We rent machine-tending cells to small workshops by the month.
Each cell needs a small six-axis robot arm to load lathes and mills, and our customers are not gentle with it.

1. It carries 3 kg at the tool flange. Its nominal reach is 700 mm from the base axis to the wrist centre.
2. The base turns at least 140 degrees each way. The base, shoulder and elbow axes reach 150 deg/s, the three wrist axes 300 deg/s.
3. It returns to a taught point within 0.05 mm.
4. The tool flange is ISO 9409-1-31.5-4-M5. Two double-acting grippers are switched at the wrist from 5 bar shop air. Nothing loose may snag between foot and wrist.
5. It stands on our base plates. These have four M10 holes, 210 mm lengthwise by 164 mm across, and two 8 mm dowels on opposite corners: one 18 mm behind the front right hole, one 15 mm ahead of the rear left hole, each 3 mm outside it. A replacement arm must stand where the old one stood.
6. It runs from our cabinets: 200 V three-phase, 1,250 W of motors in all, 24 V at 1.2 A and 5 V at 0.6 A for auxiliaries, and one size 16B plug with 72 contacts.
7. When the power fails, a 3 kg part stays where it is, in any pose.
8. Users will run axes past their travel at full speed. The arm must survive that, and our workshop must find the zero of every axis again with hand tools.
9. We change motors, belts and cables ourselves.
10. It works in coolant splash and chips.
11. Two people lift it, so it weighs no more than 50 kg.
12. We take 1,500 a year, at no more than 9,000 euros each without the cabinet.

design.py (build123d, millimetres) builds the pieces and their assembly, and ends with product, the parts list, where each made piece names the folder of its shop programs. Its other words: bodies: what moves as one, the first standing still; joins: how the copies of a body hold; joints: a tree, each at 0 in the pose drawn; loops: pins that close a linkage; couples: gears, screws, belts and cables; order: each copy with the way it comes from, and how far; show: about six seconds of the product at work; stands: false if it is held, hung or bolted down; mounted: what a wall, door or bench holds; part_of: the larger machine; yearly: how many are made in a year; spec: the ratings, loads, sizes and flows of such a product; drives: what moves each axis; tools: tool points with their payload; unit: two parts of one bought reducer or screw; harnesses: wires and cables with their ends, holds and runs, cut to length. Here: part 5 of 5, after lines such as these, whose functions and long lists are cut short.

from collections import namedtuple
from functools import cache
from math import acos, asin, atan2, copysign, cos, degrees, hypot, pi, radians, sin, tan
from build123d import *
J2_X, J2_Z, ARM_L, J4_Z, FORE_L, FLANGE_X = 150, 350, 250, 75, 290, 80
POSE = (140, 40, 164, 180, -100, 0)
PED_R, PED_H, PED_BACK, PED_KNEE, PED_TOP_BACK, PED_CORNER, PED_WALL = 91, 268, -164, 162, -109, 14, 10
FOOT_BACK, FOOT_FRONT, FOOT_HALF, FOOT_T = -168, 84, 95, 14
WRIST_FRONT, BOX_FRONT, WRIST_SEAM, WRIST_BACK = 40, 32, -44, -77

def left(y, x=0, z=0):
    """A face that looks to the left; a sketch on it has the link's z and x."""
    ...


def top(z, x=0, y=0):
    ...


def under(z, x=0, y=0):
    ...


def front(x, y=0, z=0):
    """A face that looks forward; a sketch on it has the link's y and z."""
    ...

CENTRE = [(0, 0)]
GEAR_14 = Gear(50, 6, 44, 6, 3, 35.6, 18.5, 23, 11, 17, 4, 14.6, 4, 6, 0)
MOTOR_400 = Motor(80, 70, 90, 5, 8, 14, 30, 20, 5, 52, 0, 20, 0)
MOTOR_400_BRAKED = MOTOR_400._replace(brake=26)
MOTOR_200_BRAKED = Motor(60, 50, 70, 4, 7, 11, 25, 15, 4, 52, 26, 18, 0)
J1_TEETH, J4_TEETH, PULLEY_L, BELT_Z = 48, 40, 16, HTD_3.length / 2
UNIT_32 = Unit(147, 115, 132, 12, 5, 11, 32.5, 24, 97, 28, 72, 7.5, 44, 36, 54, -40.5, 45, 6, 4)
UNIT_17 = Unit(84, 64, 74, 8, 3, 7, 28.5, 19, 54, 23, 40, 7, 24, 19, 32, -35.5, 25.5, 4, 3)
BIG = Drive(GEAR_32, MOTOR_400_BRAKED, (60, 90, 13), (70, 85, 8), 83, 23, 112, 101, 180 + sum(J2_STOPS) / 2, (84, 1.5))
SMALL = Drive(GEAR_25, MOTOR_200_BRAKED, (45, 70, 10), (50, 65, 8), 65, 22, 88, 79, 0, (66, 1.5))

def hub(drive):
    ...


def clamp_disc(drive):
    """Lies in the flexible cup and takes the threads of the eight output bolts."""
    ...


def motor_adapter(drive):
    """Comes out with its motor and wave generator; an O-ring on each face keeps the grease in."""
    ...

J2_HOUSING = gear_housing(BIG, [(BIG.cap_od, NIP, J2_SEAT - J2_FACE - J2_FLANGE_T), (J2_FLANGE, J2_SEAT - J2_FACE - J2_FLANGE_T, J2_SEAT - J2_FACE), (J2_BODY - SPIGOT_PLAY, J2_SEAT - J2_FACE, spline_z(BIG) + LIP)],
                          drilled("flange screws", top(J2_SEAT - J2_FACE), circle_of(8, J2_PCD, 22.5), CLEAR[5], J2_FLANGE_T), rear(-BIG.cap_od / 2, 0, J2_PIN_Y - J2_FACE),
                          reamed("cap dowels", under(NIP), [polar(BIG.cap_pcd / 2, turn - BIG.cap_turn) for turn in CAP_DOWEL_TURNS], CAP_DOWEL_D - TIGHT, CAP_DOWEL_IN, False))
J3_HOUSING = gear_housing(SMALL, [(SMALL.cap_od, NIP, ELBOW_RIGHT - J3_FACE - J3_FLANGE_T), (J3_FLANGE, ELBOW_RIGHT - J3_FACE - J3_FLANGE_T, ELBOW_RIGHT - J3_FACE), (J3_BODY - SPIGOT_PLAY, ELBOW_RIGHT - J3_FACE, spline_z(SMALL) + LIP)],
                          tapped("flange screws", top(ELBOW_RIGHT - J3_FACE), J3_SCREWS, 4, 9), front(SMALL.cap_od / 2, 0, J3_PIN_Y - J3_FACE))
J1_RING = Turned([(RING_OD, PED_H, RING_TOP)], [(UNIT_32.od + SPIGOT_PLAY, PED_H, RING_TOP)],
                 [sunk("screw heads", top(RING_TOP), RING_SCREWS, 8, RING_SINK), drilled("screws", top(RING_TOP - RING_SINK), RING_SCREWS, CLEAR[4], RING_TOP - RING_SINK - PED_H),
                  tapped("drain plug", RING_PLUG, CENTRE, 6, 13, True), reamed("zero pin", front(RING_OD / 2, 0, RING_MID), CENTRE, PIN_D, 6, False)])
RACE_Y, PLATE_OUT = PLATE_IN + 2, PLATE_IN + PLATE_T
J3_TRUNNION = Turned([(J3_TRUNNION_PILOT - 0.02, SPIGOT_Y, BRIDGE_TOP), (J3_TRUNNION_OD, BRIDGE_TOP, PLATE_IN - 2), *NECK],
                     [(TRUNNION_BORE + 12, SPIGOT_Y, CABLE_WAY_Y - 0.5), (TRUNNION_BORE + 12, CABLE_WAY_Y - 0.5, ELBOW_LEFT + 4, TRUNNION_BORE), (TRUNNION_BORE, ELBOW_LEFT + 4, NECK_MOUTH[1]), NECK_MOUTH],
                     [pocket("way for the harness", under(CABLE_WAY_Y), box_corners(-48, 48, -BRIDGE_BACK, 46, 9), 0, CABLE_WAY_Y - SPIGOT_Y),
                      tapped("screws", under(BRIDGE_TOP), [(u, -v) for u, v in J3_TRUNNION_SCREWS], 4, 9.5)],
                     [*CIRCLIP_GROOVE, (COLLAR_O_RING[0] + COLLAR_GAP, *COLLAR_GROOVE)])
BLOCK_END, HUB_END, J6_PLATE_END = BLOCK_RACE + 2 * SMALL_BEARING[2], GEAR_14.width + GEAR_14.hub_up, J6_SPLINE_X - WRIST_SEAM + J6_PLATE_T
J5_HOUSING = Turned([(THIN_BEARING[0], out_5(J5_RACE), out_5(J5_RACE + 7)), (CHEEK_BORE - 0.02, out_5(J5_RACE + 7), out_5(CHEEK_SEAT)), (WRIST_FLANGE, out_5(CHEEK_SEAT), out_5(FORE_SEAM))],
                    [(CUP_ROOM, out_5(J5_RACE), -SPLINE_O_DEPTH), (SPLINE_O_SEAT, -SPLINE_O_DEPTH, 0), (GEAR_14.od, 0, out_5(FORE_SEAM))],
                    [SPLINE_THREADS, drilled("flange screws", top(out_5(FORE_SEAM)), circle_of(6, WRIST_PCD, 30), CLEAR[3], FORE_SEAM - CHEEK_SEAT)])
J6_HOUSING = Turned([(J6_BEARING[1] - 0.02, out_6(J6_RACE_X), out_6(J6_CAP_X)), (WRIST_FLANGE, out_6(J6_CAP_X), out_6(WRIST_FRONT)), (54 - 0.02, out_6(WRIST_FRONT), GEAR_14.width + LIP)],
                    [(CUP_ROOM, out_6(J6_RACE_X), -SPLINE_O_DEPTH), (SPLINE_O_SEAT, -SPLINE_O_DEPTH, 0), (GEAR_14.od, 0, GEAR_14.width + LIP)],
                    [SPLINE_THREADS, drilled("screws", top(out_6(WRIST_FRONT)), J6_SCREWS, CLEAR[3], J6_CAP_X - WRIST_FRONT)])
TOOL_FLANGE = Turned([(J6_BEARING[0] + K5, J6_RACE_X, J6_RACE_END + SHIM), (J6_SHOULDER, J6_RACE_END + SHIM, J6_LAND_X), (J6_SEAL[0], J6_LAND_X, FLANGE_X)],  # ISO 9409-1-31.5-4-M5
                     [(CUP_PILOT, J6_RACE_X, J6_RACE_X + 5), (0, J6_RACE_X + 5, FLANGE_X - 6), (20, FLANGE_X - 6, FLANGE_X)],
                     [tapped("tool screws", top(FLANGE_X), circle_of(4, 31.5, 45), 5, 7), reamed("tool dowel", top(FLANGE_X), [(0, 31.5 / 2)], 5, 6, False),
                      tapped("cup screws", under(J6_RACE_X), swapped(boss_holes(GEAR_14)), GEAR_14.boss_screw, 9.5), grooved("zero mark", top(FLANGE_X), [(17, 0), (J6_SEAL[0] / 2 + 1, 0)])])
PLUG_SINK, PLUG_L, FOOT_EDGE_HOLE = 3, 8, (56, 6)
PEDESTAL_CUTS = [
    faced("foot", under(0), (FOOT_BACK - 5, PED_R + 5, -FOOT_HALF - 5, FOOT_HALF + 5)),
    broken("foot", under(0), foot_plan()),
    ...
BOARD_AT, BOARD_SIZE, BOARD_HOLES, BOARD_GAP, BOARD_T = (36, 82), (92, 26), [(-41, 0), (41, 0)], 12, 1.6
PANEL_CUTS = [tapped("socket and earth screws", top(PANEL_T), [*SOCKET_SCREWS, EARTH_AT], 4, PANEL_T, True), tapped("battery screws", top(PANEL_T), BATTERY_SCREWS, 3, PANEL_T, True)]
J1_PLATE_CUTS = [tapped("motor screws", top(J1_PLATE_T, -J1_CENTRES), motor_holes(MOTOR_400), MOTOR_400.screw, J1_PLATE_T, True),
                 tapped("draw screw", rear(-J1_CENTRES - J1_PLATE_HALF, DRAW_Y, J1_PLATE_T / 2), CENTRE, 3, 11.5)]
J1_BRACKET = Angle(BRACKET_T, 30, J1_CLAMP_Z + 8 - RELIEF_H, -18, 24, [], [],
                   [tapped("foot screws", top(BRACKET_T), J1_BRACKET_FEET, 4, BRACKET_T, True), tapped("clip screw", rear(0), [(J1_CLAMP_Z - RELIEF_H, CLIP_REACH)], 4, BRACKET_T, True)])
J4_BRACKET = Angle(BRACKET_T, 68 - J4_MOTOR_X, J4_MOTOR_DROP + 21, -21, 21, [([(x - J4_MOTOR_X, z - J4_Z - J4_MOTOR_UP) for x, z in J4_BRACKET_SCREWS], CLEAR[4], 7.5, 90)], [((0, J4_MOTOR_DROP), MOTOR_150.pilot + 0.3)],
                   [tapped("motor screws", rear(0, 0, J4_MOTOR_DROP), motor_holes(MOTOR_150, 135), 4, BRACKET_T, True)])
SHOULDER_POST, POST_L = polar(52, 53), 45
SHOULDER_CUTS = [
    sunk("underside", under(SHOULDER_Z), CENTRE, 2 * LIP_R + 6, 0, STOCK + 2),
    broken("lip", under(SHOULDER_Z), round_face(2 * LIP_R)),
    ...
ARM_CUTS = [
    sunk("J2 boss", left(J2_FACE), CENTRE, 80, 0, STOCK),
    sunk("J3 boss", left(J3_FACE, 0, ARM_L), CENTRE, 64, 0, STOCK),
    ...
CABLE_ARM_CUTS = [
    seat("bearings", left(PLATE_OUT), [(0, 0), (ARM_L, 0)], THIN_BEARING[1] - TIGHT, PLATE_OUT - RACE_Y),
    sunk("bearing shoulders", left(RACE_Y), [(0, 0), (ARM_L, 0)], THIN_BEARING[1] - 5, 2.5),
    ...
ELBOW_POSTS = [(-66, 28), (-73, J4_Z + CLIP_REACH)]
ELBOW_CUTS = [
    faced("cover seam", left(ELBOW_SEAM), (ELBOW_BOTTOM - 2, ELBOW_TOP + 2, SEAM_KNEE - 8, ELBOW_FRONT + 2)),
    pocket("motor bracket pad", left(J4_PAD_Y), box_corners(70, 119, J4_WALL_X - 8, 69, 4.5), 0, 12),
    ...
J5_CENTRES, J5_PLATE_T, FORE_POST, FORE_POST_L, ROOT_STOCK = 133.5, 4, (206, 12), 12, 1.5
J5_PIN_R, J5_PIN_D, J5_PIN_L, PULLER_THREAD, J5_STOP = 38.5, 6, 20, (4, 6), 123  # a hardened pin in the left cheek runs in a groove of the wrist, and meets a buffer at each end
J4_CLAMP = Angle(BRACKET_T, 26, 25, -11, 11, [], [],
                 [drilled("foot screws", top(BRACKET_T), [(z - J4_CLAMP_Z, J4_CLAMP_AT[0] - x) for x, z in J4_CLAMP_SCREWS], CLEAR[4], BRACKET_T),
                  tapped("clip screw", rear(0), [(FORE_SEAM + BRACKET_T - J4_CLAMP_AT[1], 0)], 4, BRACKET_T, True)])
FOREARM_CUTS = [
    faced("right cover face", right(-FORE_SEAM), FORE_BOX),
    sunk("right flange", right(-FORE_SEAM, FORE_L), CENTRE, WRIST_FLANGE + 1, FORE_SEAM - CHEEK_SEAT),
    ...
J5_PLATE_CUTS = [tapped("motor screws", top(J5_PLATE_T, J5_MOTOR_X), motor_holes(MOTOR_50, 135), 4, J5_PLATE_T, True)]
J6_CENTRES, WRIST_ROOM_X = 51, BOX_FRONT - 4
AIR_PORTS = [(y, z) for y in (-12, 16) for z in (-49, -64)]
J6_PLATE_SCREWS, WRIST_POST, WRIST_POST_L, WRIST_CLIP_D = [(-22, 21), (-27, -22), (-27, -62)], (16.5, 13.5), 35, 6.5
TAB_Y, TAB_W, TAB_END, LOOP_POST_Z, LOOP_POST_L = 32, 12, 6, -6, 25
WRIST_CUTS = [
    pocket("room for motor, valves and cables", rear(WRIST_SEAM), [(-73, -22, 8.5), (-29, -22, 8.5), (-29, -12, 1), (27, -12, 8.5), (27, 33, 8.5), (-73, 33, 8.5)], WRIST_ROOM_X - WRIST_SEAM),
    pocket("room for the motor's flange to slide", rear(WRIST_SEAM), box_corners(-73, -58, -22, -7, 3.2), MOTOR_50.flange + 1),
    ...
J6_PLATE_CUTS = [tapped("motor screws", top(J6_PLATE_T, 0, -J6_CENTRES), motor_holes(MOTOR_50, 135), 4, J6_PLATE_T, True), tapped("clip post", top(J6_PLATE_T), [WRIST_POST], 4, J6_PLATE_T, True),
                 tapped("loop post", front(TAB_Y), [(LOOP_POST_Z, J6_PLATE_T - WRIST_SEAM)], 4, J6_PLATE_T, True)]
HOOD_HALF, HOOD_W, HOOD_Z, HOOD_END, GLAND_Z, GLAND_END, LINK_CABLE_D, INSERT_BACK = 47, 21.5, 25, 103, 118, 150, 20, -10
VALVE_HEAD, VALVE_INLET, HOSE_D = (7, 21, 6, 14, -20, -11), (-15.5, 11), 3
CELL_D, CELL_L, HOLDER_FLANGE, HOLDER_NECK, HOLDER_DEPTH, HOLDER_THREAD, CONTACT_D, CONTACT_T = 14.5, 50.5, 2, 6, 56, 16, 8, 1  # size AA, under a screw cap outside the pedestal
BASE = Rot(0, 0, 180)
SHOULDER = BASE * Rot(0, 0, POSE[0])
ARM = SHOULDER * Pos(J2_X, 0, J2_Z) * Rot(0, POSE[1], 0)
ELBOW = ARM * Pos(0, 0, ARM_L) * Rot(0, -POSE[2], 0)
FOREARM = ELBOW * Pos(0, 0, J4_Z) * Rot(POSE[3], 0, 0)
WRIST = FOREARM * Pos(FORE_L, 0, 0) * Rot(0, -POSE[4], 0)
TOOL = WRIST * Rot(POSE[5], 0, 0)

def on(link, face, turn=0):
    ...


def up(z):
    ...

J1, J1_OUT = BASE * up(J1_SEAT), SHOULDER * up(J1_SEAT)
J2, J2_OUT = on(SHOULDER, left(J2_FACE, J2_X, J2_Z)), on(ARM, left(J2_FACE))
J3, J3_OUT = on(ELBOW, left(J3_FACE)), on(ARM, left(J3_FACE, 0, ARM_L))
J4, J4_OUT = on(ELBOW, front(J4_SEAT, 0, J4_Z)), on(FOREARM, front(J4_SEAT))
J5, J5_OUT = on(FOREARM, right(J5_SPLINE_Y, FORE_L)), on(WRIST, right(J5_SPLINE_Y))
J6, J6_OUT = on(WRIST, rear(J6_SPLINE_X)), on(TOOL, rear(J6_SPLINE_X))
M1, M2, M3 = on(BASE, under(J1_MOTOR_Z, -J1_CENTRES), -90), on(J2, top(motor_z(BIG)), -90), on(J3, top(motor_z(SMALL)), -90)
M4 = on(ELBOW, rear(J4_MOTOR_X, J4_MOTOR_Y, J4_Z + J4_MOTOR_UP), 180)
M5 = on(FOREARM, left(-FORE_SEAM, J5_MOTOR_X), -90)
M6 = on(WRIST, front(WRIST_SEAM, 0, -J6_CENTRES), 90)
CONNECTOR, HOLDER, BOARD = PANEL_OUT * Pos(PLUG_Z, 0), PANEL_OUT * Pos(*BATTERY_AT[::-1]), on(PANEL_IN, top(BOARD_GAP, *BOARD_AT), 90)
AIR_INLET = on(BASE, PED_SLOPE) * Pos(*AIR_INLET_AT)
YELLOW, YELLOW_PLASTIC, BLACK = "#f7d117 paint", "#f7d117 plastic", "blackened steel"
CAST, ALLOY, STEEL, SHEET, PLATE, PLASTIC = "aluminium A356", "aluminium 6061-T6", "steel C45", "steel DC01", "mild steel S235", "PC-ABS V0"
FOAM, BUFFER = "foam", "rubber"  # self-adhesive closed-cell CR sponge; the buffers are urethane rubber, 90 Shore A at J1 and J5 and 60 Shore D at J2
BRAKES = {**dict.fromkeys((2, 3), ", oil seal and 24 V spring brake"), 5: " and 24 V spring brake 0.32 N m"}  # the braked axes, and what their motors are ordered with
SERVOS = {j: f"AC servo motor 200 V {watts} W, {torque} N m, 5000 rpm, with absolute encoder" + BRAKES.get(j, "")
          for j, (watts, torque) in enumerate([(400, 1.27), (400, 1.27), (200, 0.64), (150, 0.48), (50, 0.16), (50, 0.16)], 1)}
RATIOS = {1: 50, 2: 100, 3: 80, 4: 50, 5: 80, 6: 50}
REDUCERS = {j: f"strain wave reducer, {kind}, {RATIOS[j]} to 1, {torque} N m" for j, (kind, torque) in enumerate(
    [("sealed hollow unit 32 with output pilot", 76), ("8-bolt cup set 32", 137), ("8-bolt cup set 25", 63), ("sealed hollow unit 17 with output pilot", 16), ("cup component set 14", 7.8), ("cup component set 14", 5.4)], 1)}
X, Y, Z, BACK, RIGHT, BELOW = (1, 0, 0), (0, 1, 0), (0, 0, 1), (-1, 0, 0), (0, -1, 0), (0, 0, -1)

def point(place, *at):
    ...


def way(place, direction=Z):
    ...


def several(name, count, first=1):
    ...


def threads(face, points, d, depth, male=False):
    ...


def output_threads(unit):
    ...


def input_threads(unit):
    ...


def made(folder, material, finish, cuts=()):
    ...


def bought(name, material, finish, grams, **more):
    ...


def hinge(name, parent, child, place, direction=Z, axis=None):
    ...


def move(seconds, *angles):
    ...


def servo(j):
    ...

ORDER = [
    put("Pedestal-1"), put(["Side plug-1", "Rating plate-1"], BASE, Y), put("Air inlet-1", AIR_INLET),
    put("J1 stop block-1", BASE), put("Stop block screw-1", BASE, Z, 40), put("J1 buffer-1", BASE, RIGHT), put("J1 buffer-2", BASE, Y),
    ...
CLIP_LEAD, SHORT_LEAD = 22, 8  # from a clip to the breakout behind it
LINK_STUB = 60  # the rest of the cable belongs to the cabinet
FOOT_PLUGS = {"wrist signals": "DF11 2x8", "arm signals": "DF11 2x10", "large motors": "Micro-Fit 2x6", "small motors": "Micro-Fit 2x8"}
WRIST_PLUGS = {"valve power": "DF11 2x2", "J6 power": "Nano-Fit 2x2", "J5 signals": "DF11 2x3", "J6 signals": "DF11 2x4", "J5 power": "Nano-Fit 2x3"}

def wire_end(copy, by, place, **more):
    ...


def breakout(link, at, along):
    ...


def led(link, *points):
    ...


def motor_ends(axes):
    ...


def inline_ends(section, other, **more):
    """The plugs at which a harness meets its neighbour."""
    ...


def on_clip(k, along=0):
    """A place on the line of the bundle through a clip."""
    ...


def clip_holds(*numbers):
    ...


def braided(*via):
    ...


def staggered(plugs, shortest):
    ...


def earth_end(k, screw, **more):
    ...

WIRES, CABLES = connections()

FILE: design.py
HARNESSES = [{
    # Fitted to the connector plate on the bench. Its slack is the service loop: the plate comes 120 mm off the pedestal with everything plugged
    "name": "Panel", "after": "Earth screw-1",
    "ends": {
        "socket": wire_end("Connector plate-1", "heavy-duty 72", on(CONNECTOR, under(INSERT_BACK)), drawn="Socket-1", amps=10),
        **{name: {"board": "Encoder board-1", "ref": ref} for name, ref in (("supply", "J1"), ("encoders", "J3"))},
        "earth1": earth_end(1, "Earth screw-1"), "earth2": earth_end(2, "Frame earth screw-1", after="Frame earth screw-1"),
        **motor_ends((1,)), **inline_ends("Panel", "Arm", after="Clip screw-1"),
    },
    "holds": {"pedestal": breakout(BASE, (-75, 0, 56), X), "loop": breakout(BASE, (-30, 10, 48), (1, 0.8, -0.3)), "plugs": breakout(BASE, (-45, 48, 22), BACK)},
    "runs": [
        ["socket", 90, "pedestal"], ["supply", 80, "pedestal"], ["encoders", 90, "pedestal"],
        ["earth1", 135, *led(BASE, (-140, -10, 125)), "pedestal"], ["pedestal", 48, "loop"],
        ["loop", 195, *led(BASE, (-50, -20, 75), (-40, -52, 140), (-26, -65, 186)), "earth2"],
        ["loop", 165, *led(BASE, (-16, 38, 60), (-32, 66, 105), (-64, 70, 146)), "power1"], ["loop", 160, *led(BASE, (-18, 42, 54), (-42, 68, 82), (-68, 70, 116)), "coder1"],
        ["loop", 76, *led(BASE, (-16, 34, 34)), "plugs"], *staggered(FOOT_PLUGS, 54),
    ],
    "wires": WIRES["Panel"], "cables": CABLES["Panel"],
}, {
    # Fed from the cable arm down through the J2 trunnion and the J1 guide. Unplugged and unclipped through the connector's window, it lets the J1 belt pass
    "name": "Arm", "after": "Circlip-1",
    "ends": {
        **inline_ends("Arm", "Panel", after="Clip screw-1"), "air": wire_end("Air inlet-1", "fitting", on(AIR_INLET, under(-PED_WALL - 6))),
        **motor_ends((2,)), "earth3": earth_end(3, "Earth nut-1", after="Earth nut-1"), **inline_ends("Arm", "Elbow"),
    },
    "holds": {**clip_holds(1, 2, 3), "plugs": breakout(BASE, (-45, -42, 22), (-1, -0.4, 0)), "shoulder": on_clip(2, CLIP_LEAD)},
    "runs": [
        ["air", 190, *led(BASE, (-122, -2, 145), (-106, -18, 100), (-90, -32, 60), (-74, -46, 32)), "plugs"], *staggered(FOOT_PLUGS, 50),
        ["plugs", 90, *led(BASE, (-14, -20, 23)), "clip1"],
        braided("clip1", 325, *led(SHOULDER, (0, 0, 150), (0, 0, 230), (0, 0, 305), (10, 8, 340)), "clip2"),
        ["clip2", CLIP_LEAD, "shoulder"],
        ["shoulder", 80, *led(SHOULDER, (78, 42, 350), (78, 14, 350)), "power2"], ["shoulder", 51, *led(SHOULDER, (82, 57, 352)), "coder2"],
        braided("shoulder", 225, *led(SHOULDER, (88, 58, 368), (115, 72, 366), (140, 84, 356)), *led(ARM, (0, 104, 2), (4, 122, 27)), "clip3"),
        ["clip3", 85, *led(ARM, (30, 113, 112), (47, 110, 100)), "earth3"],
        ["clip3", 44, "elbow signals"], ["clip3", 42, "elbow power"], ["clip3", 65, "elbow air"],
    ],
    "wires": WIRES["Arm"], "cables": CABLES["Arm"],
}, {
    # Its short tail hangs out of the J3 trunnion, and the elbow cover and the cable arm go on and come off over it
    "name": "Elbow", "after": "J4 cable bracket screw-1",
    "ends": {**inline_ends("Elbow", "Arm", after="Circlip-1"), **motor_ends((3, 4)), **inline_ends("Elbow", "Wrist")},
    "holds": {**clip_holds(4, 5), "elbow": on_clip(5, SHORT_LEAD), "plugs": breakout(ELBOW, (-64, -28, 57), (1, -0.9, -0.1))},
    "runs": [
        ["elbow signals", 44, "clip4"], ["elbow power", 42, "clip4"], ["elbow air", 47, "clip4"],
        braided("clip4", 268, *led(ARM, (0, 122, 222), (0, 104, 247)), *led(ELBOW, (-10, 82, -3), (-45, 70, -17), (-72, 35, -20), (-78, 5, -2)), "clip5"),
        ["clip5", SHORT_LEAD, "elbow"],
        ["elbow", 95, *led(ELBOW, (-72, 12, 50), (-62, 18, 30), (-58, 8, 6)), "power3"], ["elbow", 125, *led(ELBOW, (-82, 16, 56), (-78, 44, 32), (-54, 53, 5)), "coder3"],
        ["elbow", 85, *led(ELBOW, (-68, 10, 52), (-56, 20, 42), (-43, 30, 44)), "power4"], ["elbow", 63, *led(ELBOW, (-74, 15, 51)), "coder4"],
        ["elbow", 47, *led(ELBOW, (-76, -10, 54)), "plugs"], *[["plugs", length, name] for name, length in zip(WRIST_PLUGS, (32, 48, 69, 91, 112))], ["plugs", 57, "wrist air"],
    ],
    "wires": WIRES["Elbow"], "cables": CABLES["Elbow"],
}, {
    # Fed from the wrist up through the J5 trunnion and the J4 liner. It twists along J4 between two clamps, and at J5 it only winds and unwinds.
    # The hose bears less twist than the wires, so it crosses J4 outside their braid and takes a loose turn round it
    "name": "Wrist", "after": "@J6 motor",
    "ends": {
        **inline_ends("Wrist", "Elbow", after="J4 cable bracket screw-1"), **motor_ends((5, 6)),
        "valve air": wire_end("Valve block-1", "fitting", on(WRIST, left(VALVE_HEAD[3])) * Pos(*VALVE_INLET), after="Valve block-1"),
        "valves": wire_end("Valve block-1", "JST PA 3", on(WRIST, top(-41, -12, 27)), after="Valve block-1"),
    },
    "holds": {**clip_holds(6, 7, 8, 9, 10), "plugs": breakout(ELBOW, (-70, -30, 106), (1, -0.2, 0.3)), "forearm": on_clip(7, SHORT_LEAD), "wrist": on_clip(10, -SHORT_LEAD),
              "hose": {"tie": "Clip post-3", **breakout(ELBOW, (ELBOW_POSTS[1][0] + 5.2, -26, ELBOW_POSTS[1][1]), Y), "after": "Clip screw-5"}},
    "runs": [
        *staggered(WRIST_PLUGS, 33), ["plugs", 72, *led(ELBOW, (-88, -22, 94), (-91, -8, 81)), "clip6"],
        ["wrist air", 85, *led(ELBOW, (-30, -45, 102), (-46, -45, 110), (-63, -42, 98)), "hose"],
        ["hose", 300, *led(ELBOW, (-66, -8, 89), (-57, 8, 86), (-46, 13, 70), (-33, 2, 58), (-18, -10, 64), (4, -4, 73)), *led(FOREARM, (50, 5, 0), (92, 5, 0), (113, 12, 4), (131, 28, 13)), "clip7"],
        braided("clip6", 240, *led(FOREARM, (5, 0, 0), (50, 0, 0), (92, 0, 0), (115, 8, 4), (133, 24, 12)), "clip7"),
        ["clip7", SHORT_LEAD, "forearm"],
        ["forearm", 150, *led(FOREARM, (144, 56, 2), (137, 46, -17), (120, 22, -26), (108, -20, -20)), "power5"],
        ["forearm", 125, *led(FOREARM, (143, 66, 4), (135, 64, -12), (118, 50, -16), (111, 32, -12)), "coder5"],
        braided("forearm", 86, *led(FOREARM, (150, 66, 16), (164, 72, 18), (182, 73, 24), (200, 74, 28)), "clip8"),
        braided("clip8", 242, *led(FOREARM, (245, 73, -12), (285, 71, -34), (321, 68, -10), (312, 65, 25), (284, 63, 26)), "clip9"),
        braided("clip9", 75, *led(WRIST, (12, 59, -11), (13, 52, 1), (6, 45, 11), (-2, 37, 13)), "clip10"),
        ["clip10", SHORT_LEAD, "wrist"],
        ["wrist", 30, "power6"], ["wrist", 29, "coder6"],
        ["wrist", 44, *led(WRIST, (-8, 17, -15)), "valves"], ["wrist", 77, *led(WRIST, (-5, 16, -15), (-3, 25, -25), (7, 31, -20)), "valve air"],
    ],
    "wires": WIRES["Wrist"], "cables": CABLES["Wrist"],
}, {
    "name": "Battery lead", "after": "Battery screw-1",
    "ends": {"battery": wire_end("Battery holder-1", "lead", on(HOLDER, under(-HOLDER_DEPTH))), "backup": {"board": "Encoder board-1", "ref": "J2"}},
    "runs": [["battery", 140, *led(BASE, (-104, -36, 88), (-132, -10, 110)), "backup"]],
    "wires": [["BAT", "battery.1", "backup.1", "AWG26 red", 0.01], ["GND", "battery.2", "backup.2", "AWG26 black", 0.01]],
}, {
    "name": "Link to the cabinet",
    "ends": {"plug": wire_end("Socket-1", "heavy-duty 72", CONNECTOR * up(GLAND_END), drawn="Plug gland-1", amps=10),
             "cabinet": {"by": "open", "at": point(CONNECTOR, 0, 0, GLAND_END + LINK_STUB), "out": way(CONNECTOR, BELOW)}},
    "runs": [["plug", LINK_STUB, "cabinet"]],
    "cables": [{"kind": "screened robot cable, black", "d": LINK_CABLE_D, "from": "plug", "to": "cabinet", "amps": 2.8}],
}]

product = {
    "name": "Six-axis industrial robot arm, 3 kg",
    "yearly": 1500,
    "pieces": {
        "Pedestal": made("pedestal", CAST, YELLOW, PEDESTAL_CUTS),
        "Foot washer": {"bought": "ISO7089 M10"},

        "Foot bolt": bought("anchor screw M10 with hexagon head", "steel", "zinc steel", 22, hosted=True, threads=threads(top(0), CENTRE, 10, FOOT_T + 2, True)),
        "Rating plate": made("rating_plate", "aluminium 5052-H32", "aluminium"),
        "Side plug": bought("screw plug M12 with hexagon socket, sealant on the thread", "steel", "zinc steel", 6, threads=threads(top(0), CENTRE, 12, PLUG_L, True)),
        "Air inlet": bought("bulkhead air elbow M10, 6 mm hose tail to 3 mm push-in", "brass", "nickel", 35, threads=threads(top(0), CENTRE, 10, PED_WALL, True)),
        "J1 stop block": made("j1_stop_block", STEEL, BLACK),
        "Stop block screw": {"bought": "ISO4762 M8x30", "finish": BLACK},
        "J1 buffer": made("j1_buffer", BUFFER, "black rubber"),
        "Floor plate": made("floor_plate", SHEET, "black paint"),
        "Floor plate screw": {"bought": "ISO7380 M4x8", "finish": BLACK},
        "J1 cable bracket": made("j1_cable_bracket", SHEET, "zinc steel", J1_BRACKET.cuts),
        "Cable bracket screw": {"bought": "ISO7380 M4x6", "finish": BLACK},
        "Connector gasket": made("connector_gasket", "rubber NBR", "black rubber"),
        "Connector plate": made("connector_plate", SHEET, YELLOW, PANEL_CUTS),
        "Connector plate screw": {"bought": "ISO7380 M4x10", "finish": BLACK},
        "Socket": bought("heavy-duty bulkhead socket 16B, 72 crimp contacts and earth, 250 V 10 A", "aluminium A380", "grey paint", 190),
        "Socket gasket": bought("heavy-duty bulkhead socket 16B, 72 crimp contacts and earth, 250 V 10 A", "rubber NBR", "black rubber", 4),
        "Socket screw": {"bought": "ISO4762 M4x8", "finish": BLACK},
        "Plug hood": bought("heavy-duty hood plug 16B, 72 contacts and earth, with two locking clips and M32 gland", "aluminium A380", "#9aa3b5 paint", 330),
        "Plug latch": bought("heavy-duty hood plug 16B, 72 contacts and earth, with two locking clips and M32 gland", "steel", "zinc steel", 25),
        "Plug gland": bought("heavy-duty hood plug 16B, 72 contacts and earth, with two locking clips and M32 gland", "brass", "nickel", 120),
        "Board standoff": bought("hexagon standoff M3 x 12, tapped through", "brass", "nickel", 2, threads=threads(top(BOARD_GAP), CENTRE, 3, BOARD_GAP)),
        "Standoff screw": {"bought": "ISO7380 M3x8", "finish": BLACK},
        "Encoder board": made("encoder_board", "FR4", "green plastic"),
        "Board screw": {"bought": "ISO7380 M3x6", "finish": BLACK},
        "Battery holder": bought("panel-mount holder for one AA, with spring contact and leads", "PA6", "black plastic", 14, threads=threads(top(HOLDER_NECK), CENTRE, HOLDER_THREAD, HOLDER_NECK)),
        "Holder contact": bought("panel-mount holder for one AA, with spring contact and leads", "phosphor bronze", "nickel", 0.4),
        "Battery": bought("primary cell ER14505, size AA, 3.6 V 2400 mAh", "steel", "blue plastic", 18),
        "Battery cap": bought("sealing screw cap of the holder, with contact", "PA6", "black plastic", 3, threads=threads(top(HOLDER_NECK), CENTRE, HOLDER_THREAD, HOLDER_NECK - 1, True)),
        "Cap contact": bought("sealing screw cap of the holder, with contact", "phosphor bronze", "nickel", 0.4),
        "Battery screw": {"bought": "ISO7380 M3x6", "finish": BLACK},
        "Earth washer": bought("serrated lock washer DIN 6798 A 4.3", "spring steel", "zinc steel", 0.2),
        "Earth screw": {"bought": "ISO7380 M4x5", "finish": "zinc steel"},
        "Frame earth screw": {"bought": "ISO7380 M4x8", "finish": "zinc steel"},
        "Earth nut": {"bought": "ISO4032 M4"},
        "J1 reducer housing": bought(REDUCERS[1], "alloy steel", "grey steel", 3050),
        "J1 reducer output": bought(REDUCERS[1], "bearing steel", "bright steel", 1140, threads=output_threads(UNIT_32)),
        "J1 reducer input": bought(REDUCERS[1], "alloy steel", "bright steel", 310, threads=input_threads(UNIT_32)),
        "J1 flange screw": {"bought": "ISO4762 M5x25", "finish": BLACK},
        "J1 pulley": bought("timing pulley HTD 5M, 48 teeth, 15 mm belt, no flanges, bore 36, bolt-on", "aluminium", "aluminium", 180),
        "J1 pulley screw": {"bought": "ISO4762 M4x25", "finish": BLACK},
        "J1 ring": made("j1_ring", STEEL, BLACK, J1_RING.cuts),
        "J1 ring screw": {"bought": "ISO4762 M4x25", "finish": BLACK},
        "J1 ring plug": {"bought": "ISO4026 M6x8", "finish": "zinc steel"},
        "Shoulder": made("shoulder", CAST, YELLOW, SHOULDER_CUTS),
        "Shoulder bolt": {"bought": "ISO4762 M5x16 12.9", "finish": BLACK},
        "J1 cable guide": made("j1_cable_guide", "acetal (POM)", "white plastic"),
        "Lid gasket": made("lid_gasket", FOAM, "black rubber"),
        "Shoulder lid": made("shoulder_lid", SHEET, YELLOW),
        "Lid screw": {"bought": "ISO7380 M3x8", "finish": BLACK},
        "Hatch gasket": made("hatch_gasket", FOAM, "black rubber"),
        "Shoulder hatch": made("shoulder_hatch", SHEET, YELLOW),
        "Hatch screw": {"bought": "ISO7380 M4x8", "finish": BLACK},
        "J1 motor plate": made("j1_motor_plate", PLATE, "zinc steel", J1_PLATE_CUTS),
        "J1 plate washer": {"bought": "ISO7089 M6"},
        "J1 plate screw": {"bought": "ISO4762 M6x20", "finish": BLACK},
        "J1 draw screw": {"bought": "ISO4762 M3x35", "finish": BLACK},
        "J1 motor stator": bought(SERVOS[1], "steel", "black paint", 1050),
        "J1 motor rotor": bought(SERVOS[1], "steel", "bright steel", 380, threads=threads(under(-MOTOR_400.shaft_l), CENTRE, 4, 10)),
        "J1 motor encoder": bought(SERVOS[1], "PBT-GF30", "#c0281e plastic", 70),
        "J1 motor screw": {"bought": "ISO4762 M5x14", "finish": BLACK},
        "J1 motor pulley": bought("timing pulley HTD 5M, 24 teeth, 15 mm belt, bore 14 with keyway", "aluminium", "aluminium", 52),
        "J1 belt": bought("timing belt HTD 330-5M, 15 wide", "rubber CR", "black rubber", 20),
        "J1 shaft washer": bought("large washer 4.3 x 20 x 1.5", "steel", "zinc steel", 3),
        "J1 shaft screw": {"bought": "ISO4762 M4x10", "finish": BLACK},
        "J2 gear housing": made("j2_gear_housing", ALLOY, "aluminium", J2_HOUSING.cuts),
        "J2 flange screw": {"bought": "ISO4762 M5x16", "finish": BLACK},
        "J2 bearing inner ring": bought("sealed crossed roller bearing 60 x 90 x 13", "bearing steel", "bright steel", 144),
        "J2 bearing outer ring": bought("sealed crossed roller bearing 60 x 90 x 13", "bearing steel", "bright steel", 156),
        "J2 shim": bought("shim ring DIN 988 60 x 75, 0.3 or to suit", "steel", "bright steel", 4),
        "J2 bearing cap": made("j2_bearing_cap", STEEL, BLACK),
        "J2 cap screw": {"bought": "ISO4762 M4x12", "finish": BLACK},
        "J2 flush screw": {"bought": "ISO10642 M4x12", "finish": BLACK},
        "J2 cap dowel": bought("hardened dowel pin 5 m6 x 20, steel, ISO 8734", "bearing steel", "bright steel", 3),
        "J2 buffer": made("j2_buffer", BUFFER, "black rubber"),
        "J2 seal": bought("shaft seal 70 x 85 x 8, NBR", "rubber NBR", "black rubber", 18),
        "Large hub": made("large_hub", STEEL, "bright steel", hub(BIG).cuts),
        "Hub dowel": {"bought": "ISO2338 4x40"},
        "J2 circular spline": bought(REDUCERS[2], "cast iron", "grey steel", 445),
        "J2 flexspline": bought(REDUCERS[2], "alloy steel", "bright steel", 178),
        "J2 wave generator": bought(REDUCERS[2], "bearing steel", "bright steel", 267),
        "Large clamp disc": made("large_clamp_disc", STEEL, "bright steel", clamp_disc(BIG).cuts),
        "J2 keeper screw": {"bought": "ISO4762 M5x16", "finish": BLACK},
        "J2 output bolt": {"bought": "ISO4762 M8x55", "finish": BLACK},
        "J2 O-ring": {"bought": "ORING 84x1.5"},
        "J2 motor O-ring": {"bought": "ORING 70x1.5"},
        "Large motor adapter": made("large_motor_adapter", ALLOY, "aluminium", motor_adapter(BIG).cuts),
        "J2 spline screw": {"bought": "ISO4762 M5x40", "finish": BLACK},
        "J2 motor stator": bought(SERVOS[2], "steel", "black paint", 1050),
        "J2 motor rotor": bought(SERVOS[2], "steel", "bright steel", 450, threads=threads(under(-MOTOR_400_BRAKED.shaft_l), CENTRE, 4, 10)),
        "J2 motor brake": bought(SERVOS[2], "steel", "black paint", 480),
        "J2 motor encoder": bought(SERVOS[2], "PBT-GF30", "#c0281e plastic", 70),
        "J2 motor screw": {"bought": "ISO4762 M5x16", "finish": BLACK},
        "J2 shaft washer": bought("large washer 4.3 x 20 x 1.5", "steel", "zinc steel", 3),
        "J2 shaft screw": {"bought": "ISO4762 M4x10", "finish": BLACK},
        "J3 gear housing": made("j3_gear_housing", ALLOY, YELLOW, J3_HOUSING.cuts),
        "J3 flange screw": {"bought": "ISO4762 M4x16", "finish": BLACK},
        "J3 bearing inner ring": bought("sealed crossed roller bearing 45 x 70 x 10", "bearing steel", "bright steel", 82),
        "J3 bearing outer ring": bought("sealed crossed roller bearing 45 x 70 x 10", "bearing steel", "bright steel", 88),
        "J3 shim": bought("shim ring DIN 988 45 x 55, 0.3 or to suit", "steel", "bright steel", 2),
        "J3 bearing cap": made("j3_bearing_cap", STEEL, BLACK),
        "J3 cap screw": {"bought": "ISO4762 M4x12", "finish": BLACK},
        "J3 seal": bought("shaft seal 50 x 65 x 8, NBR", "rubber NBR", "black rubber", 13),
        "Small hub": made("small_hub", STEEL, "bright steel", hub(SMALL).cuts),
        "Small clamp disc": made("small_clamp_disc", STEEL, "bright steel", clamp_disc(SMALL).cuts),
        "Small motor adapter": made("small_motor_adapter", ALLOY, "aluminium", motor_adapter(SMALL).cuts),
        "J3 circular spline": bought(REDUCERS[3], "cast iron", "grey steel", 210),
        "J3 flexspline": bought(REDUCERS[3], "alloy steel", "bright steel", 84),
        "J3 wave generator": bought(REDUCERS[3], "bearing steel", "bright steel", 126),
        "J3 keeper screw": {"bought": "ISO4762 M5x16", "finish": BLACK},
        "J3 output bolt": {"bought": "ISO4762 M6x50", "finish": BLACK},
        "J3 O-ring": {"bought": "ORING 66x1.5"},
        "J3 motor O-ring": {"bought": "ORING 50x1.5"},
        "J3 spline screw": {"bought": "ISO4762 M4x35", "finish": BLACK},
        "J3 motor stator": bought(SERVOS[3], "steel", "black paint", 560),
        "J3 motor rotor": bought(SERVOS[3], "steel", "bright steel", 280, threads=threads(under(-MOTOR_200_BRAKED.shaft_l), CENTRE, 4, 10)),
        "J3 motor brake": bought(SERVOS[3], "steel", "black paint", 390),
        "J3 motor encoder": bought(SERVOS[3], "PBT-GF30", "#c0281e plastic", 70),
        "J3 motor screw": {"bought": "ISO4762 M4x14", "finish": BLACK},
        "J3 shaft washer": bought("large washer 4.3 x 20 x 1.5", "steel", "zinc steel", 3),
        "J3 shaft screw": {"bought": "ISO4762 M4x10", "finish": BLACK},
        "Drive arm": made("drive_arm", CAST, YELLOW, ARM_CUTS),
        "J3 bumper": bought("stop bush 18 x 12, urethane on a steel core", "steel", "black plastic", 10),
        "Bumper screw": {"bought": "ISO4762 M6x16", "finish": BLACK},
        "J2 trunnion": made("j2_trunnion", ALLOY, YELLOW),
        "J2 trunnion screw": {"bought": "ISO4762 M4x10", "finish": BLACK},
        "J3 trunnion": made("j3_trunnion", ALLOY, YELLOW, J3_TRUNNION.cuts),
        "J3 trunnion screw": {"bought": "ISO7380 M4x14", "finish": BLACK},
        "Collar O-ring": {"bought": "ORING 74x2.5"},
        "Cable arm": made("cable_arm", ALLOY, YELLOW, CABLE_ARM_CUTS),
        "Arm stud": {"bought": "ISO7380 M4x20", "finish": BLACK},
        "Arm bearing inner ring": bought("thin section ball bearing 6810-2RS, 50 x 65 x 7", "bearing steel", "bright steel", 25),
        "Arm bearing outer ring": bought("thin section ball bearing 6810-2RS, 50 x 65 x 7", "bearing steel", "bright steel", 27),
        "Arm bearing washer": {"bought": "ISO7089 M4"},
        "Arm bearing screw": {"bought": "ISO7380 M4x8", "finish": BLACK},
        "Circlip": bought("external circlip DIN 471 50 x 2", "spring steel", "blackened steel", 10, flexible=True),
        "Arm cover": made("arm_cover", PLASTIC, YELLOW_PLASTIC),
        "Arm cover cord": bought("round sponge cord 3 mm, CR foam, ends bonded", FOAM, "black rubber", 3),
        "Arm cover screw": {"bought": "ISO7380 M3x10 nylon patch", "finish": BLACK},
        "Elbow housing": made("elbow_housing", CAST, YELLOW, ELBOW_CUTS),
        "Zero mark screw": {"bought": "ISO7380 M4x5", "finish": "zinc steel"},
        "Elbow gasket": bought("two-part polyurethane sealing foam, dispensed as a bead 1.5 high", FOAM, "black rubber", 2),
        "Elbow cover": made("elbow_cover", PLASTIC, YELLOW_PLASTIC),
        "Elbow front screw": {"bought": "ISO4762 M4x12 nylon patch", "finish": BLACK},
        "Elbow cover screw": {"bought": "ISO4762 M4x20 nylon patch", "finish": BLACK},
        "J4 reducer housing": bought(REDUCERS[4], "alloy steel", "grey steel", 680),
        "J4 reducer output": bought(REDUCERS[4], "bearing steel", "bright steel", 220, threads=output_threads(UNIT_17)),
        "J4 reducer input": bought(REDUCERS[4], "alloy steel", "bright steel", 120, threads=input_threads(UNIT_17)),
        "J4 flange screw": {"bought": "ISO4762 M3x14", "finish": BLACK},
        "J4 pulley": bought("timing pulley HTD 3M, 40 teeth, 6 mm belt, no flanges, bore 19, bolt-on", "aluminium", "aluminium", 23),
        "J4 pulley screw": {"bought": "ISO4762 M3x16", "finish": BLACK},
        "J4 motor bracket": made("j4_motor_bracket", SHEET, "zinc steel", J4_BRACKET.cuts),
        "J4 bracket screw": {"bought": "ISO4762 M4x10", "finish": BLACK},
        "J4 motor stator": bought(SERVOS[4], "steel", "black paint", 410),
        "J4 motor rotor": bought(SERVOS[4], "steel", "bright steel", 145),
        "J4 motor encoder": bought(SERVOS[4], "PBT-GF30", "#c0281e plastic", 35),
        "J4 motor screw": {"bought": "ISO4762 M4x10", "finish": BLACK},
        "J5 motor stator": bought(SERVOS[5], "steel", "black paint", 220),
        "J5 motor rotor": bought(SERVOS[5], "steel", "bright steel", 115),
        "J5 motor brake": bought(SERVOS[5], "steel", "black paint", 180),
        "J5 motor encoder": bought(SERVOS[5], "PBT-GF30", "#c0281e plastic", 35),
        "J5 motor screw": {"bought": "ISO4762 M4x10", "finish": BLACK},
        "J6 motor stator": bought(SERVOS[6], "steel", "black paint", 220),
        "J6 motor rotor": bought(SERVOS[6], "steel", "bright steel", 85),
        "J6 motor encoder": bought(SERVOS[6], "PBT-GF30", "#c0281e plastic", 35),
        "J6 motor screw": {"bought": "ISO4762 M4x10", "finish": BLACK},
        "Motor pulley": bought("timing pulley HTD 3M, 30 teeth, 6 mm belt, bore 8", "aluminium", "aluminium", 17, threads=threads(front(9), [(0, PULLEY_L - 3.5)], 3, 5)),
        "Input pulley": bought("timing pulley HTD 3M, 30 teeth, 6 mm belt, no flanges, bore 8", "aluminium", "aluminium", 16, threads=threads(front(9), [(0, PULLEY_L - 3.5)], 3, 5)),
        "Pulley set screw": {"bought": "ISO4026 M3x5", "finish": BLACK},
        "J4 belt": bought("timing belt HTD 192-3M, 6 wide", "rubber CR", "black rubber", 3),
        "J5 belt": bought("timing belt HTD 357-3M, 6 wide", "rubber CR", "black rubber", 6),
        "J6 belt": bought("timing belt HTD 192-3M, 6 wide", "rubber CR", "black rubber", 3),
        "Forearm": made("forearm", CAST, YELLOW, FOREARM_CUTS),
        "J4 cable liner": made("j4_cable_liner", "acetal (POM)", "white plastic"),
        "J4 output screw": {"bought": "ISO4762 M3x14", "finish": BLACK},
        "Access plug": bought("ribbed hole plug 48", "LDPE", "#f7d117 plastic", 4),
        "J5 motor plate": made("j5_motor_plate", SHEET, "zinc steel", J5_PLATE_CUTS),
        "J5 plate screw": {"bought": "ISO4762 M4x12", "finish": BLACK},
        "J5 stop pin": bought("hardened pull dowel pin 6 m6 x 20 with M4 thread, steel, ISO 8735", "bearing steel", "bright steel", 4, threads=threads(under(0), CENTRE, *PULLER_THREAD)),
        "Forearm gasket": made("forearm_gasket", FOAM, "black rubber"),
        "Forearm cover": made("forearm_cover", PLASTIC, YELLOW_PLASTIC),
        "Forearm cover screw": {"bought": "ISO4762 M3x12 nylon patch", "finish": BLACK},
        "J5 gear housing": made("j5_gear_housing", STEEL, "bright steel", J5_HOUSING.cuts),
        "J5 flange screw": {"bought": "ISO4762 M3x10", "finish": BLACK},
        "J5 trunnion": made("j5_trunnion", ALLOY, "aluminium"),
        "J5 trunnion screw": {"bought": "ISO7380 M3x10", "finish": BLACK},
        "J5 bearing inner ring": bought("thin section ball bearing 6810-2RS, 50 x 65 x 7", "bearing steel", "bright steel", 25),
        "J5 bearing outer ring": bought("thin section ball bearing 6810-2RS, 50 x 65 x 7", "bearing steel", "bright steel", 27),
        "J5 shim": bought("shim ring 50 x 54, 0.3 or to suit", "steel", "bright steel", 1),
        "J5 seal": bought("shaft seal 55 x 65 x 6, NBR", "rubber NBR", "black rubber", 8),
        "J5 circular spline": bought(REDUCERS[5], "cast iron", "grey steel", 45),
        "J5 flexspline": bought(REDUCERS[5], "alloy steel", "bright steel", 18),
        "J5 wave generator": bought(REDUCERS[5], "bearing steel", "bright steel", 27, threads=threads(front(GEAR_14.hub / 2), [(0, HUB_END - 2)], 3, 4.3)),
        "Cup retainer": made("cup_retainer", STEEL, "bright steel"),
        "Pilot O-ring": {"bought": "ORING 7.5x1"},
        "J5 O-ring": {"bought": "ORING 37x1"},
        "J6 O-ring": {"bought": "ORING 37x1"},
        "J5 cup screw": {"bought": "ISO4762 M4x14 12.9", "finish": BLACK},
        "Input block": made("input_block", ALLOY, "aluminium"),
        "J5 spline screw": {"bought": "ISO4762 M3x18", "finish": BLACK},
        "J5 input shaft": made("j5_input_shaft", STEEL, "bright steel"),
        "J5 set screw": {"bought": "ISO4026 M3x4", "finish": BLACK},
        "Input bearing inner ring": bought("flanged ball bearing F688-2RS, 8 x 16 x 5", "bearing steel", "bright steel", 2),
        "Input bearing outer ring": bought("flanged ball bearing F688-2RS, 8 x 16 x 5", "bearing steel", "bright steel", 2),
        "Shim ring": bought("shim ring 8 x 11 x 0.5", "steel", "bright steel", 0.2),
        "J6 circular spline": bought(REDUCERS[6], "cast iron", "grey steel", 45),
        "J6 flexspline": bought(REDUCERS[6], "alloy steel", "bright steel", 18),
        "J6 wave generator": bought(REDUCERS[6], "bearing steel", "bright steel", 27, threads=threads(front(GEAR_14.hub / 2), [(0, HUB_END - 2)], 3, 4.3)),
        "J6 cup screw": {"bought": "ISO4762 M4x16 12.9", "finish": BLACK},
        "Input quill": made("input_quill", ALLOY, "aluminium"),
        "J6 spline screw": {"bought": "ISO4762 M3x18", "finish": BLACK},
        "J6 input shaft": made("j6_input_shaft", STEEL, "bright steel"),
        "J6 set screw": {"bought": "ISO4026 M3x4", "finish": BLACK},
        "Wrist body": made("wrist_body", ALLOY, YELLOW, WRIST_CUTS),
        "J6 motor plate": made("j6_motor_plate", SHEET, "zinc steel", J6_PLATE_CUTS),
        "J6 plate screw": {"bought": "ISO4762 M4x12", "finish": BLACK},
        "Wrist gasket": made("wrist_gasket", FOAM, "black rubber"),
        "Wrist cover": made("wrist_cover", PLASTIC, YELLOW_PLASTIC),
        "Wrist cover screw": {"bought": "TAPPING 2.9x32", "finish": BLACK},
        "Valve block": bought("manifold with two 5/2 solenoid valves, 10 mm, 24 V 0.5 W", "aluminium", "grey plastic", 110, threads=threads(front(WRIST_ROOM_X), AIR_PORTS, 5, 7)),
        "Air outlet": bought("push-in fitting M5 long, sealant on the thread, 4 mm hose", "brass", "nickel", 6, threads=threads(top(0), CENTRE, 5, 9, True)),
        "J6 gear housing": made("j6_gear_housing", ALLOY, "aluminium", J6_HOUSING.cuts),
        "J6 bearing cap": made("j6_bearing_cap", STEEL, BLACK),
        "J6 cap screw": {"bought": "ISO4762 M3x30", "finish": BLACK},
        "J6 bearing inner ring": bought("sealed crossed roller bearing 25 x 41 x 8", "bearing steel", "bright steel", 24),
        "J6 bearing outer ring": bought("sealed crossed roller bearing 25 x 41 x 8", "bearing steel", "bright steel", 26),
        "J6 seal": bought("shaft seal 40 x 50 x 4, NBR", "rubber NBR", "black rubber", 4),
        "J6 spacer": made("j6_spacer", STEEL, "bright steel"),
        "J6 shim": bought("shim ring 25 x 31, 0.3 or to suit", "steel", "bright steel", 0.6),
        "Tool flange": made("tool_flange", STEEL, BLACK, TOOL_FLANGE.cuts),
        "Clip post": bought("hexagon standoff M4 x 45, male and female", "steel", "zinc steel", 14, threads=threads(top(POST_L), CENTRE, 4, 10) + threads(top(0), CENTRE, 4, 6, True)),
        "Wrist clip post": bought("hexagon standoff M4 x 35, male and female", "steel", "zinc steel", 11, threads=threads(top(WRIST_POST_L), CENTRE, 4, 10) + threads(top(0), CENTRE, 4, 6, True)),
        "Clip nut": {"bought": "ISO4032 M4"},
        "Main clip": bought("nylon P-clip 13 mm", "PA6", "black plastic", 1),
        "Clip screw": {"bought": "ISO7380 M4x8", "finish": BLACK},
        "Arm clip": bought("nylon P-clip 12 mm", "PA6", "black plastic", 1),
        "J4 clip": bought("nylon P-clip 8 mm", "PA6", "black plastic", 1),
        "Wrist clip": bought("nylon P-clip 6.5 mm", "PA6", "black plastic", 1),
        "Forearm clip post": bought("hexagon standoff M4 x 12, male and female", "steel", "zinc steel", 4, threads=threads(top(FORE_POST_L), CENTRE, 4, 10) + threads(top(0), CENTRE, 4, 6, True)),
        "Loop post": bought("hexagon standoff M4 x 25, male and female", "steel", "zinc steel", 8, threads=threads(top(LOOP_POST_L), CENTRE, 4, 10) + threads(top(0), CENTRE, 4, 6, True)),
        "J4 cable bracket": made("j4_cable_bracket", SHEET, "zinc steel", J4_CLAMP.cuts),
        "J4 cable bracket screw": {"bought": "ISO7380 M4x12", "finish": BLACK},
        "J5 buffer": made("j5_buffer", BUFFER, "black rubber"),
        "J3 bridge": made("j3_bridge", PLATE, BLACK),
        "Bridge dowel": {"bought": "ISO2338 4x12"},
        "Bridge screw": {"bought": "ISO4762 M5x16", "finish": BLACK},
    },
    "bodies": {
        "base": ["Pedestal-1", *several("Foot washer", 4), *several("Foot bolt", 4), "Rating plate-1", *several("Side plug", 2), "Air inlet-1", "J1 stop block-1", "Stop block screw-1", *several("J1 buffer", 2), "Floor plate-1",
            *several("Floor plate screw", 4), "J1 cable bracket-1", *several("Cable bracket screw", 2), "Connector gasket-1", "Connector plate-1", *several("Connector plate screw", 6), "Socket-1", "Socket gasket-1",
            *several("Socket screw", 4), "Plug hood-1", *several("Plug latch", 2), "Plug gland-1", *several("Board standoff", 2), *several("Standoff screw", 2), "Encoder board-1",
            *several("Board screw", 2), "Battery holder-1", "Holder contact-1", "Battery-1", "Cap contact-1", "Battery cap-1", *several("Battery screw", 2), "Earth washer-1", "Earth screw-1", "Earth washer-2", "Frame earth screw-1",
            "J1 reducer housing-1", *several("J1 flange screw", 12), "J1 ring-1", *several("J1 ring screw", 6), "J1 ring plug-1", "J1 motor plate-1", *several("J1 plate washer", 4),
            *several("J1 plate screw", 4), "J1 draw screw-1", "J1 motor stator-1", "J1 motor encoder-1", *several("J1 motor screw", 4), "J1 belt-1", "Main clip-1", "Clip screw-1"],
        "shoulder": ["J1 reducer output-1", "Shoulder-1", *several("Shoulder bolt", 12), "J1 cable guide-1", "Lid gasket-1", "Shoulder lid-1", *several("Lid screw", 6), "Hatch gasket-1", "Shoulder hatch-1",
            *several("Hatch screw", 4), "J2 gear housing-1", *several("J2 flange screw", 8), "J2 bearing outer ring-1", "J2 bearing cap-1", "J2 cap screw-1", *several("J2 flush screw", 7), *several("J2 cap dowel", 2),
            *several("J2 buffer", 2), "J2 seal-1", "J2 circular spline-1", *several("J2 O-ring", 2), "J2 motor O-ring-1", "Large motor adapter-1", *several("J2 spline screw", 8),
            "J2 motor stator-1", "J2 motor brake-1", "J2 motor encoder-1", *several("J2 motor screw", 4), "J2 trunnion-1", *several("J2 trunnion screw", 4), "Arm bearing inner ring-1", "Circlip-1",
            "Clip post-1", "Main clip-2", "Clip screw-2"],
        "upper arm": ["J2 bearing inner ring-1", "J2 shim-1", "Large hub-1", "J2 flexspline-1", "Large clamp disc-1", "J2 keeper screw-1", *several("J2 output bolt", 8), "J3 bearing inner ring-1", "J3 shim-1",
            "Small hub-1", *several("Hub dowel", 2), "J3 flexspline-1", "Small clamp disc-1", "J3 keeper screw-1", *several("J3 output bolt", 8), "Drive arm-1", "J3 bumper-1", "Bumper screw-1"],
        "cable arm": ["Earth washer-3", "Earth nut-1", "Cable arm-1", *several("Arm stud", 2), "Arm bearing outer ring-1", "Arm bearing outer ring-2", "Arm cover-1", "Arm cover cord-1",
            *several("Arm bearing washer", 4), *several("Arm bearing screw", 4), *several("Arm cover screw", 3), "Arm clip-1", "Clip nut-1", "Arm clip-2", "Clip screw-3"],
        "elbow": ["J3 gear housing-1", *several("J3 flange screw", 8), "J3 bearing outer ring-1", "J3 bearing cap-1", *several("J3 cap screw", 8), "J3 seal-1", "J3 circular spline-1", *several("J3 O-ring", 2),
            "J3 motor O-ring-1", "Small motor adapter-1", *several("J3 spline screw", 8), "J3 motor stator-1", "J3 motor brake-1", "J3 motor encoder-1", *several("J3 motor screw", 4), "J3 trunnion-1",
            *several("J3 trunnion screw", 4), "Arm bearing inner ring-2", "Circlip-2", "Elbow housing-1", "Zero mark screw-1", "Elbow gasket-1", "Elbow cover-1", *several("Elbow front screw", 3),
            *several("Elbow cover screw", 7), "J4 reducer housing-1", *several("J4 flange screw", 8), "J4 motor bracket-1", *several("J4 bracket screw", 2), "J4 motor stator-1", "J4 motor encoder-1",
            *several("J4 motor screw", 2), "J4 belt-1", *several("Clip post", 2, 2), "Arm clip-3", "Clip screw-4", "J4 clip-1", "Clip screw-5",
            "J3 bridge-1", *several("Bridge dowel", 2), *several("Bridge screw", 3), "Collar O-ring-1"],
        "forearm": ["J4 reducer output-1", "J5 motor stator-1", "J5 motor brake-1", "J5 motor encoder-1", *several("J5 motor screw", 2), "J5 belt-1", "Forearm-1", "J4 cable liner-1", *several("J4 output screw", 8), "Access plug-1",
            "J5 motor plate-1", *several("J5 plate screw", 2), "Forearm cover-1", *several("Forearm cover screw", 7), "Forearm cover-2", *several("Forearm cover screw", 7, 8), "J5 gear housing-1",
            *several("J5 flange screw", 6), "J5 trunnion-1", *several("J5 trunnion screw", 4), "J5 bearing inner ring-1", "J5 bearing inner ring-2", "J5 shim-1", "J5 circular spline-1", "Input block-1",
            *several("J5 spline screw", 6), "Input bearing outer ring-1", "Input bearing outer ring-2", "J5 stop pin-1", *several("Forearm gasket", 2), *several("J5 O-ring", 2),
            "J4 cable bracket-1", *several("J4 cable bracket screw", 2), "J4 clip-2", "Clip screw-6", "Forearm clip post-1", "Wrist clip-1", "Clip screw-7"],
        "wrist": ["J6 motor stator-1", "J6 motor encoder-1", *several("J6 motor screw", 2), "J6 belt-1", "J5 bearing outer ring-1", "J5 bearing outer ring-2", "J5 seal-1", "J5 flexspline-1", "Cup retainer-1",
            *several("J5 cup screw", 6), "J6 circular spline-1", "Input quill-1", *several("J6 spline screw", 6), "Input bearing outer ring-3", "Input bearing outer ring-4", "Wrist body-1",
            "J6 motor plate-1", *several("J6 plate screw", 3), "Wrist cover-1", *several("Wrist cover screw", 4), "Valve block-1", *several("Air outlet", 4), "J6 gear housing-1", "J6 bearing cap-1",
            *several("J6 cap screw", 6), "J6 bearing outer ring-1", "J6 seal-1", "Wrist gasket-1", *several("J6 O-ring", 2), "Pilot O-ring-1", *several("J5 buffer", 2),
            "Loop post-1", "Wrist clip-2", "Clip screw-8", "Wrist clip post-1", "Wrist clip-3", "Clip screw-9"],
        "flange": ["J6 flexspline-1", "Cup retainer-2", *several("J6 cup screw", 6), "J6 bearing inner ring-1", "J6 spacer-1", "J6 shim-1", "Tool flange-1"],
        "J1 input": ["J1 reducer input-1", "J1 pulley-1", *several("J1 pulley screw", 6)],
        "J1 rotor": ["J1 motor rotor-1", "J1 motor pulley-1", "J1 shaft washer-1", "J1 shaft screw-1"],
        "J2 rotor": ["J2 wave generator-1", "J2 motor rotor-1", "J2 shaft washer-1", "J2 shaft screw-1"],
        "J3 rotor": ["J3 wave generator-1", "J3 motor rotor-1", "J3 shaft washer-1", "J3 shaft screw-1"],
        "J4 input": ["J4 reducer input-1", "J4 pulley-1", *several("J4 pulley screw", 4)],
        "J4 rotor": ["J4 motor rotor-1", "Motor pulley-1", "Pulley set screw-1"],
        "J5 rotor": ["J5 motor rotor-1", "Motor pulley-2", "Pulley set screw-2"],
        "J6 rotor": ["J6 motor rotor-1", "Motor pulley-3", "Pulley set screw-4"],
        "J5 input": ["Input pulley-1", "Pulley set screw-3", "J5 wave generator-1", "J5 input shaft-1", "J5 set screw-1", "Input bearing inner ring-1", "Input bearing inner ring-2", "Shim ring-1"],
        "J6 input": ["Input pulley-2", "Pulley set screw-5", "J6 wave generator-1", "J6 input shaft-1", "J6 set screw-1", "Input bearing inner ring-3", "Input bearing inner ring-4", "Shim ring-2"],
    },

    "joins": [
        *[[a, b, "glue"] for a, b in [
            ("Rating plate-1", "Pedestal-1"), ("J1 buffer-1", "J1 stop block-1"), ("J1 buffer-2", "J1 stop block-1"), ("J2 buffer-1", "J2 bearing cap-1"), ("J2 buffer-2", "J2 bearing cap-1"),
            ("Lid gasket-1", "Shoulder-1"), ("Hatch gasket-1", "Shoulder-1"), ("Arm cover cord-1", "Cable arm-1"), ("Elbow gasket-1", "Elbow housing-1"),
            ("Forearm gasket-1", "Forearm-1"), ("Forearm gasket-2", "Forearm-1"), ("Wrist gasket-1", "Wrist body-1"), ("Input bearing inner ring-4", "J6 input shaft-1"),
            ("J5 buffer-1", "Wrist body-1"), ("J5 buffer-2", "Wrist body-1")]],
        *[[latch, "Socket-1", "snap"] for latch in several("Plug latch", 2)],  # levers that swing over the socket's studs past centre
        ["Circlip-1", "J2 trunnion-1", "snap"], ["Circlip-2", "J3 trunnion-1", "snap"], ["Access plug-1", "Forearm-1", "snap"],
        ["J1 cable guide-1", "Shoulder-1", "snap"], ["J4 cable liner-1", "Forearm-1", "snap"],
        *[[a, b, "press"] for a, b in [
            ("J2 seal-1", "J2 gear housing-1"), ("J3 seal-1", "J3 gear housing-1"), ("J5 seal-1", "Wrist body-1"), ("J6 seal-1", "J6 bearing cap-1"),
            ("Hub dowel-1", "Large hub-1"), ("Hub dowel-2", "Small hub-1"), ("J5 stop pin-1", "Forearm-1"), ("J6 bearing inner ring-1", "Tool flange-1"),
            ("J2 cap dowel-1", "J2 gear housing-1"), ("J2 cap dowel-2", "J2 gear housing-1"), ("Bridge dowel-1", "Elbow housing-1"), ("Bridge dowel-2", "Elbow housing-1"),
            ("Arm bearing outer ring-1", "Cable arm-1"), ("Arm bearing outer ring-2", "Cable arm-1"), ("J5 bearing outer ring-1", "Wrist body-1"), ("J5 bearing outer ring-2", "Wrist body-1"),
            ("Input bearing outer ring-1", "Input block-1"), ("Input bearing outer ring-2", "Input block-1"), ("Input bearing outer ring-3", "Input quill-1"), ("Input bearing outer ring-4", "Input quill-1"),
            ("Input bearing inner ring-1", "J5 input shaft-1"), ("Input bearing inner ring-2", "J5 input shaft-1"), ("Input bearing inner ring-3", "J6 input shaft-1")]],
    ],
    "joints": [
        hinge("J1", "base", "shoulder", J1, Z, 1), hinge("J2", "shoulder", "upper arm", J2, Z, 2), hinge("J3", "upper arm", "elbow", J3, BELOW, 3),
        hinge("J4", "elbow", "forearm", J4, Z, 4), hinge("J5", "forearm", "wrist", WRIST, RIGHT, 5), hinge("J6", "wrist", "flange", J6, BELOW, 6),
        hinge("cable arm", "shoulder", "cable arm", on(ARM, left(RACE_Y))),
        hinge("J1 input", "base", "J1 input", J1), hinge("J1 rotor", "base", "J1 rotor", M1, BELOW), hinge("J2 rotor", "shoulder", "J2 rotor", M2), hinge("J3 rotor", "elbow", "J3 rotor", M3),
        hinge("J4 input", "elbow", "J4 input", J4), hinge("J4 rotor", "elbow", "J4 rotor", M4, BELOW),
        hinge("J5 input", "forearm", "J5 input", J5), hinge("J5 rotor", "forearm", "J5 rotor", M5, BELOW),
        hinge("J6 input", "wrist", "J6 input", J6, BELOW), hinge("J6 rotor", "wrist", "J6 rotor", M6),
    ],
    "loops": [{"between": ["cable arm", "elbow"], "at": point(ARM, 0, RACE_Y, ARM_L), "axis": way(ARM, Y)}],
    "couples": [
        *[{"follows": f"J{j} rotor" if j in (2, 3) else f"J{j} input", "drive": f"J{j}", "ratio": -RATIOS[j], "unit": True,
           "between": [f"J{j} reducer input-1", f"J{j} reducer output-1"] if j in (1, 4) else [f"J{j} wave generator-1", f"J{j} flexspline-1"]} for j in RATIOS],
        {"follows": "J1 rotor", "drive": "J1 input", "between": ["J1 motor pulley-1", "J1 pulley-1"], "belt": "J1 belt-1"},
        {"follows": "J4 rotor", "drive": "J4 input", "between": ["Motor pulley-1", "J4 pulley-1"], "belt": "J4 belt-1"},
        {"follows": "J5 rotor", "drive": "J5 input", "between": ["Motor pulley-2", "Input pulley-1"], "belt": "J5 belt-1"},
        {"follows": "J6 rotor", "drive": "J6 input", "between": ["Motor pulley-3", "Input pulley-2"], "belt": "J6 belt-1"},
    ],
    # Within the reducer's rating, and within the motor's torque times the ratio at 80% efficiency, after the drag of the sealed units (0.85 N m at the input of J1, 0.27 at J4)
    "drives": [{"joint": f"J{j}", "by": servo(j)[:2], "rated": rated, "peak": peak, "speed": speed, "brake": j in BRAKES}
               for j, (rated, peak, speed) in enumerate([(51, 150, 180), (101, 300, 180), (41, 120, 225), (8.5, 25, 400), (7.8, 23, 330), (5.4, 18, 480)], 1)],
    "tools": [{"on": "Tool flange-1", "at": point(TOOL, FLANGE_X, 0, 0), "payload_kg": 3}],
    "harnesses": HARNESSES,
    "order": ORDER,
    "show": [move(1.4, 90, 20, 30, 0, -90, 0), move(0.7, 90, 62, 42, 0, -70, 90), move(0.6, 90, 20, 20, 0, -90, 90), move(1.1, -30, 5, 0, 90, 30, -90),
             move(0.7, -30, 45, 55, 90, 30, 180), move(0.6, -30, 5, 20, 90, 0, 180), move(1.4, *POSE)],
    "stands": False,
    "mounted": ["Pedestal-1"],
    "part_of": "robot cell",
    "spec": {"grams": 40000, "volts": 200, "watts": 1250, "mates": [["Tool flange-1", "PCD 31.5"]],
             "flows": [{"of": "air", "bar": 5, "in": point(AIR_INLET, -26, 0, 37), "out": point(WRIST, BOX_FRONT + 18, *AIR_PORTS[0]), "bore": 2}]},
}
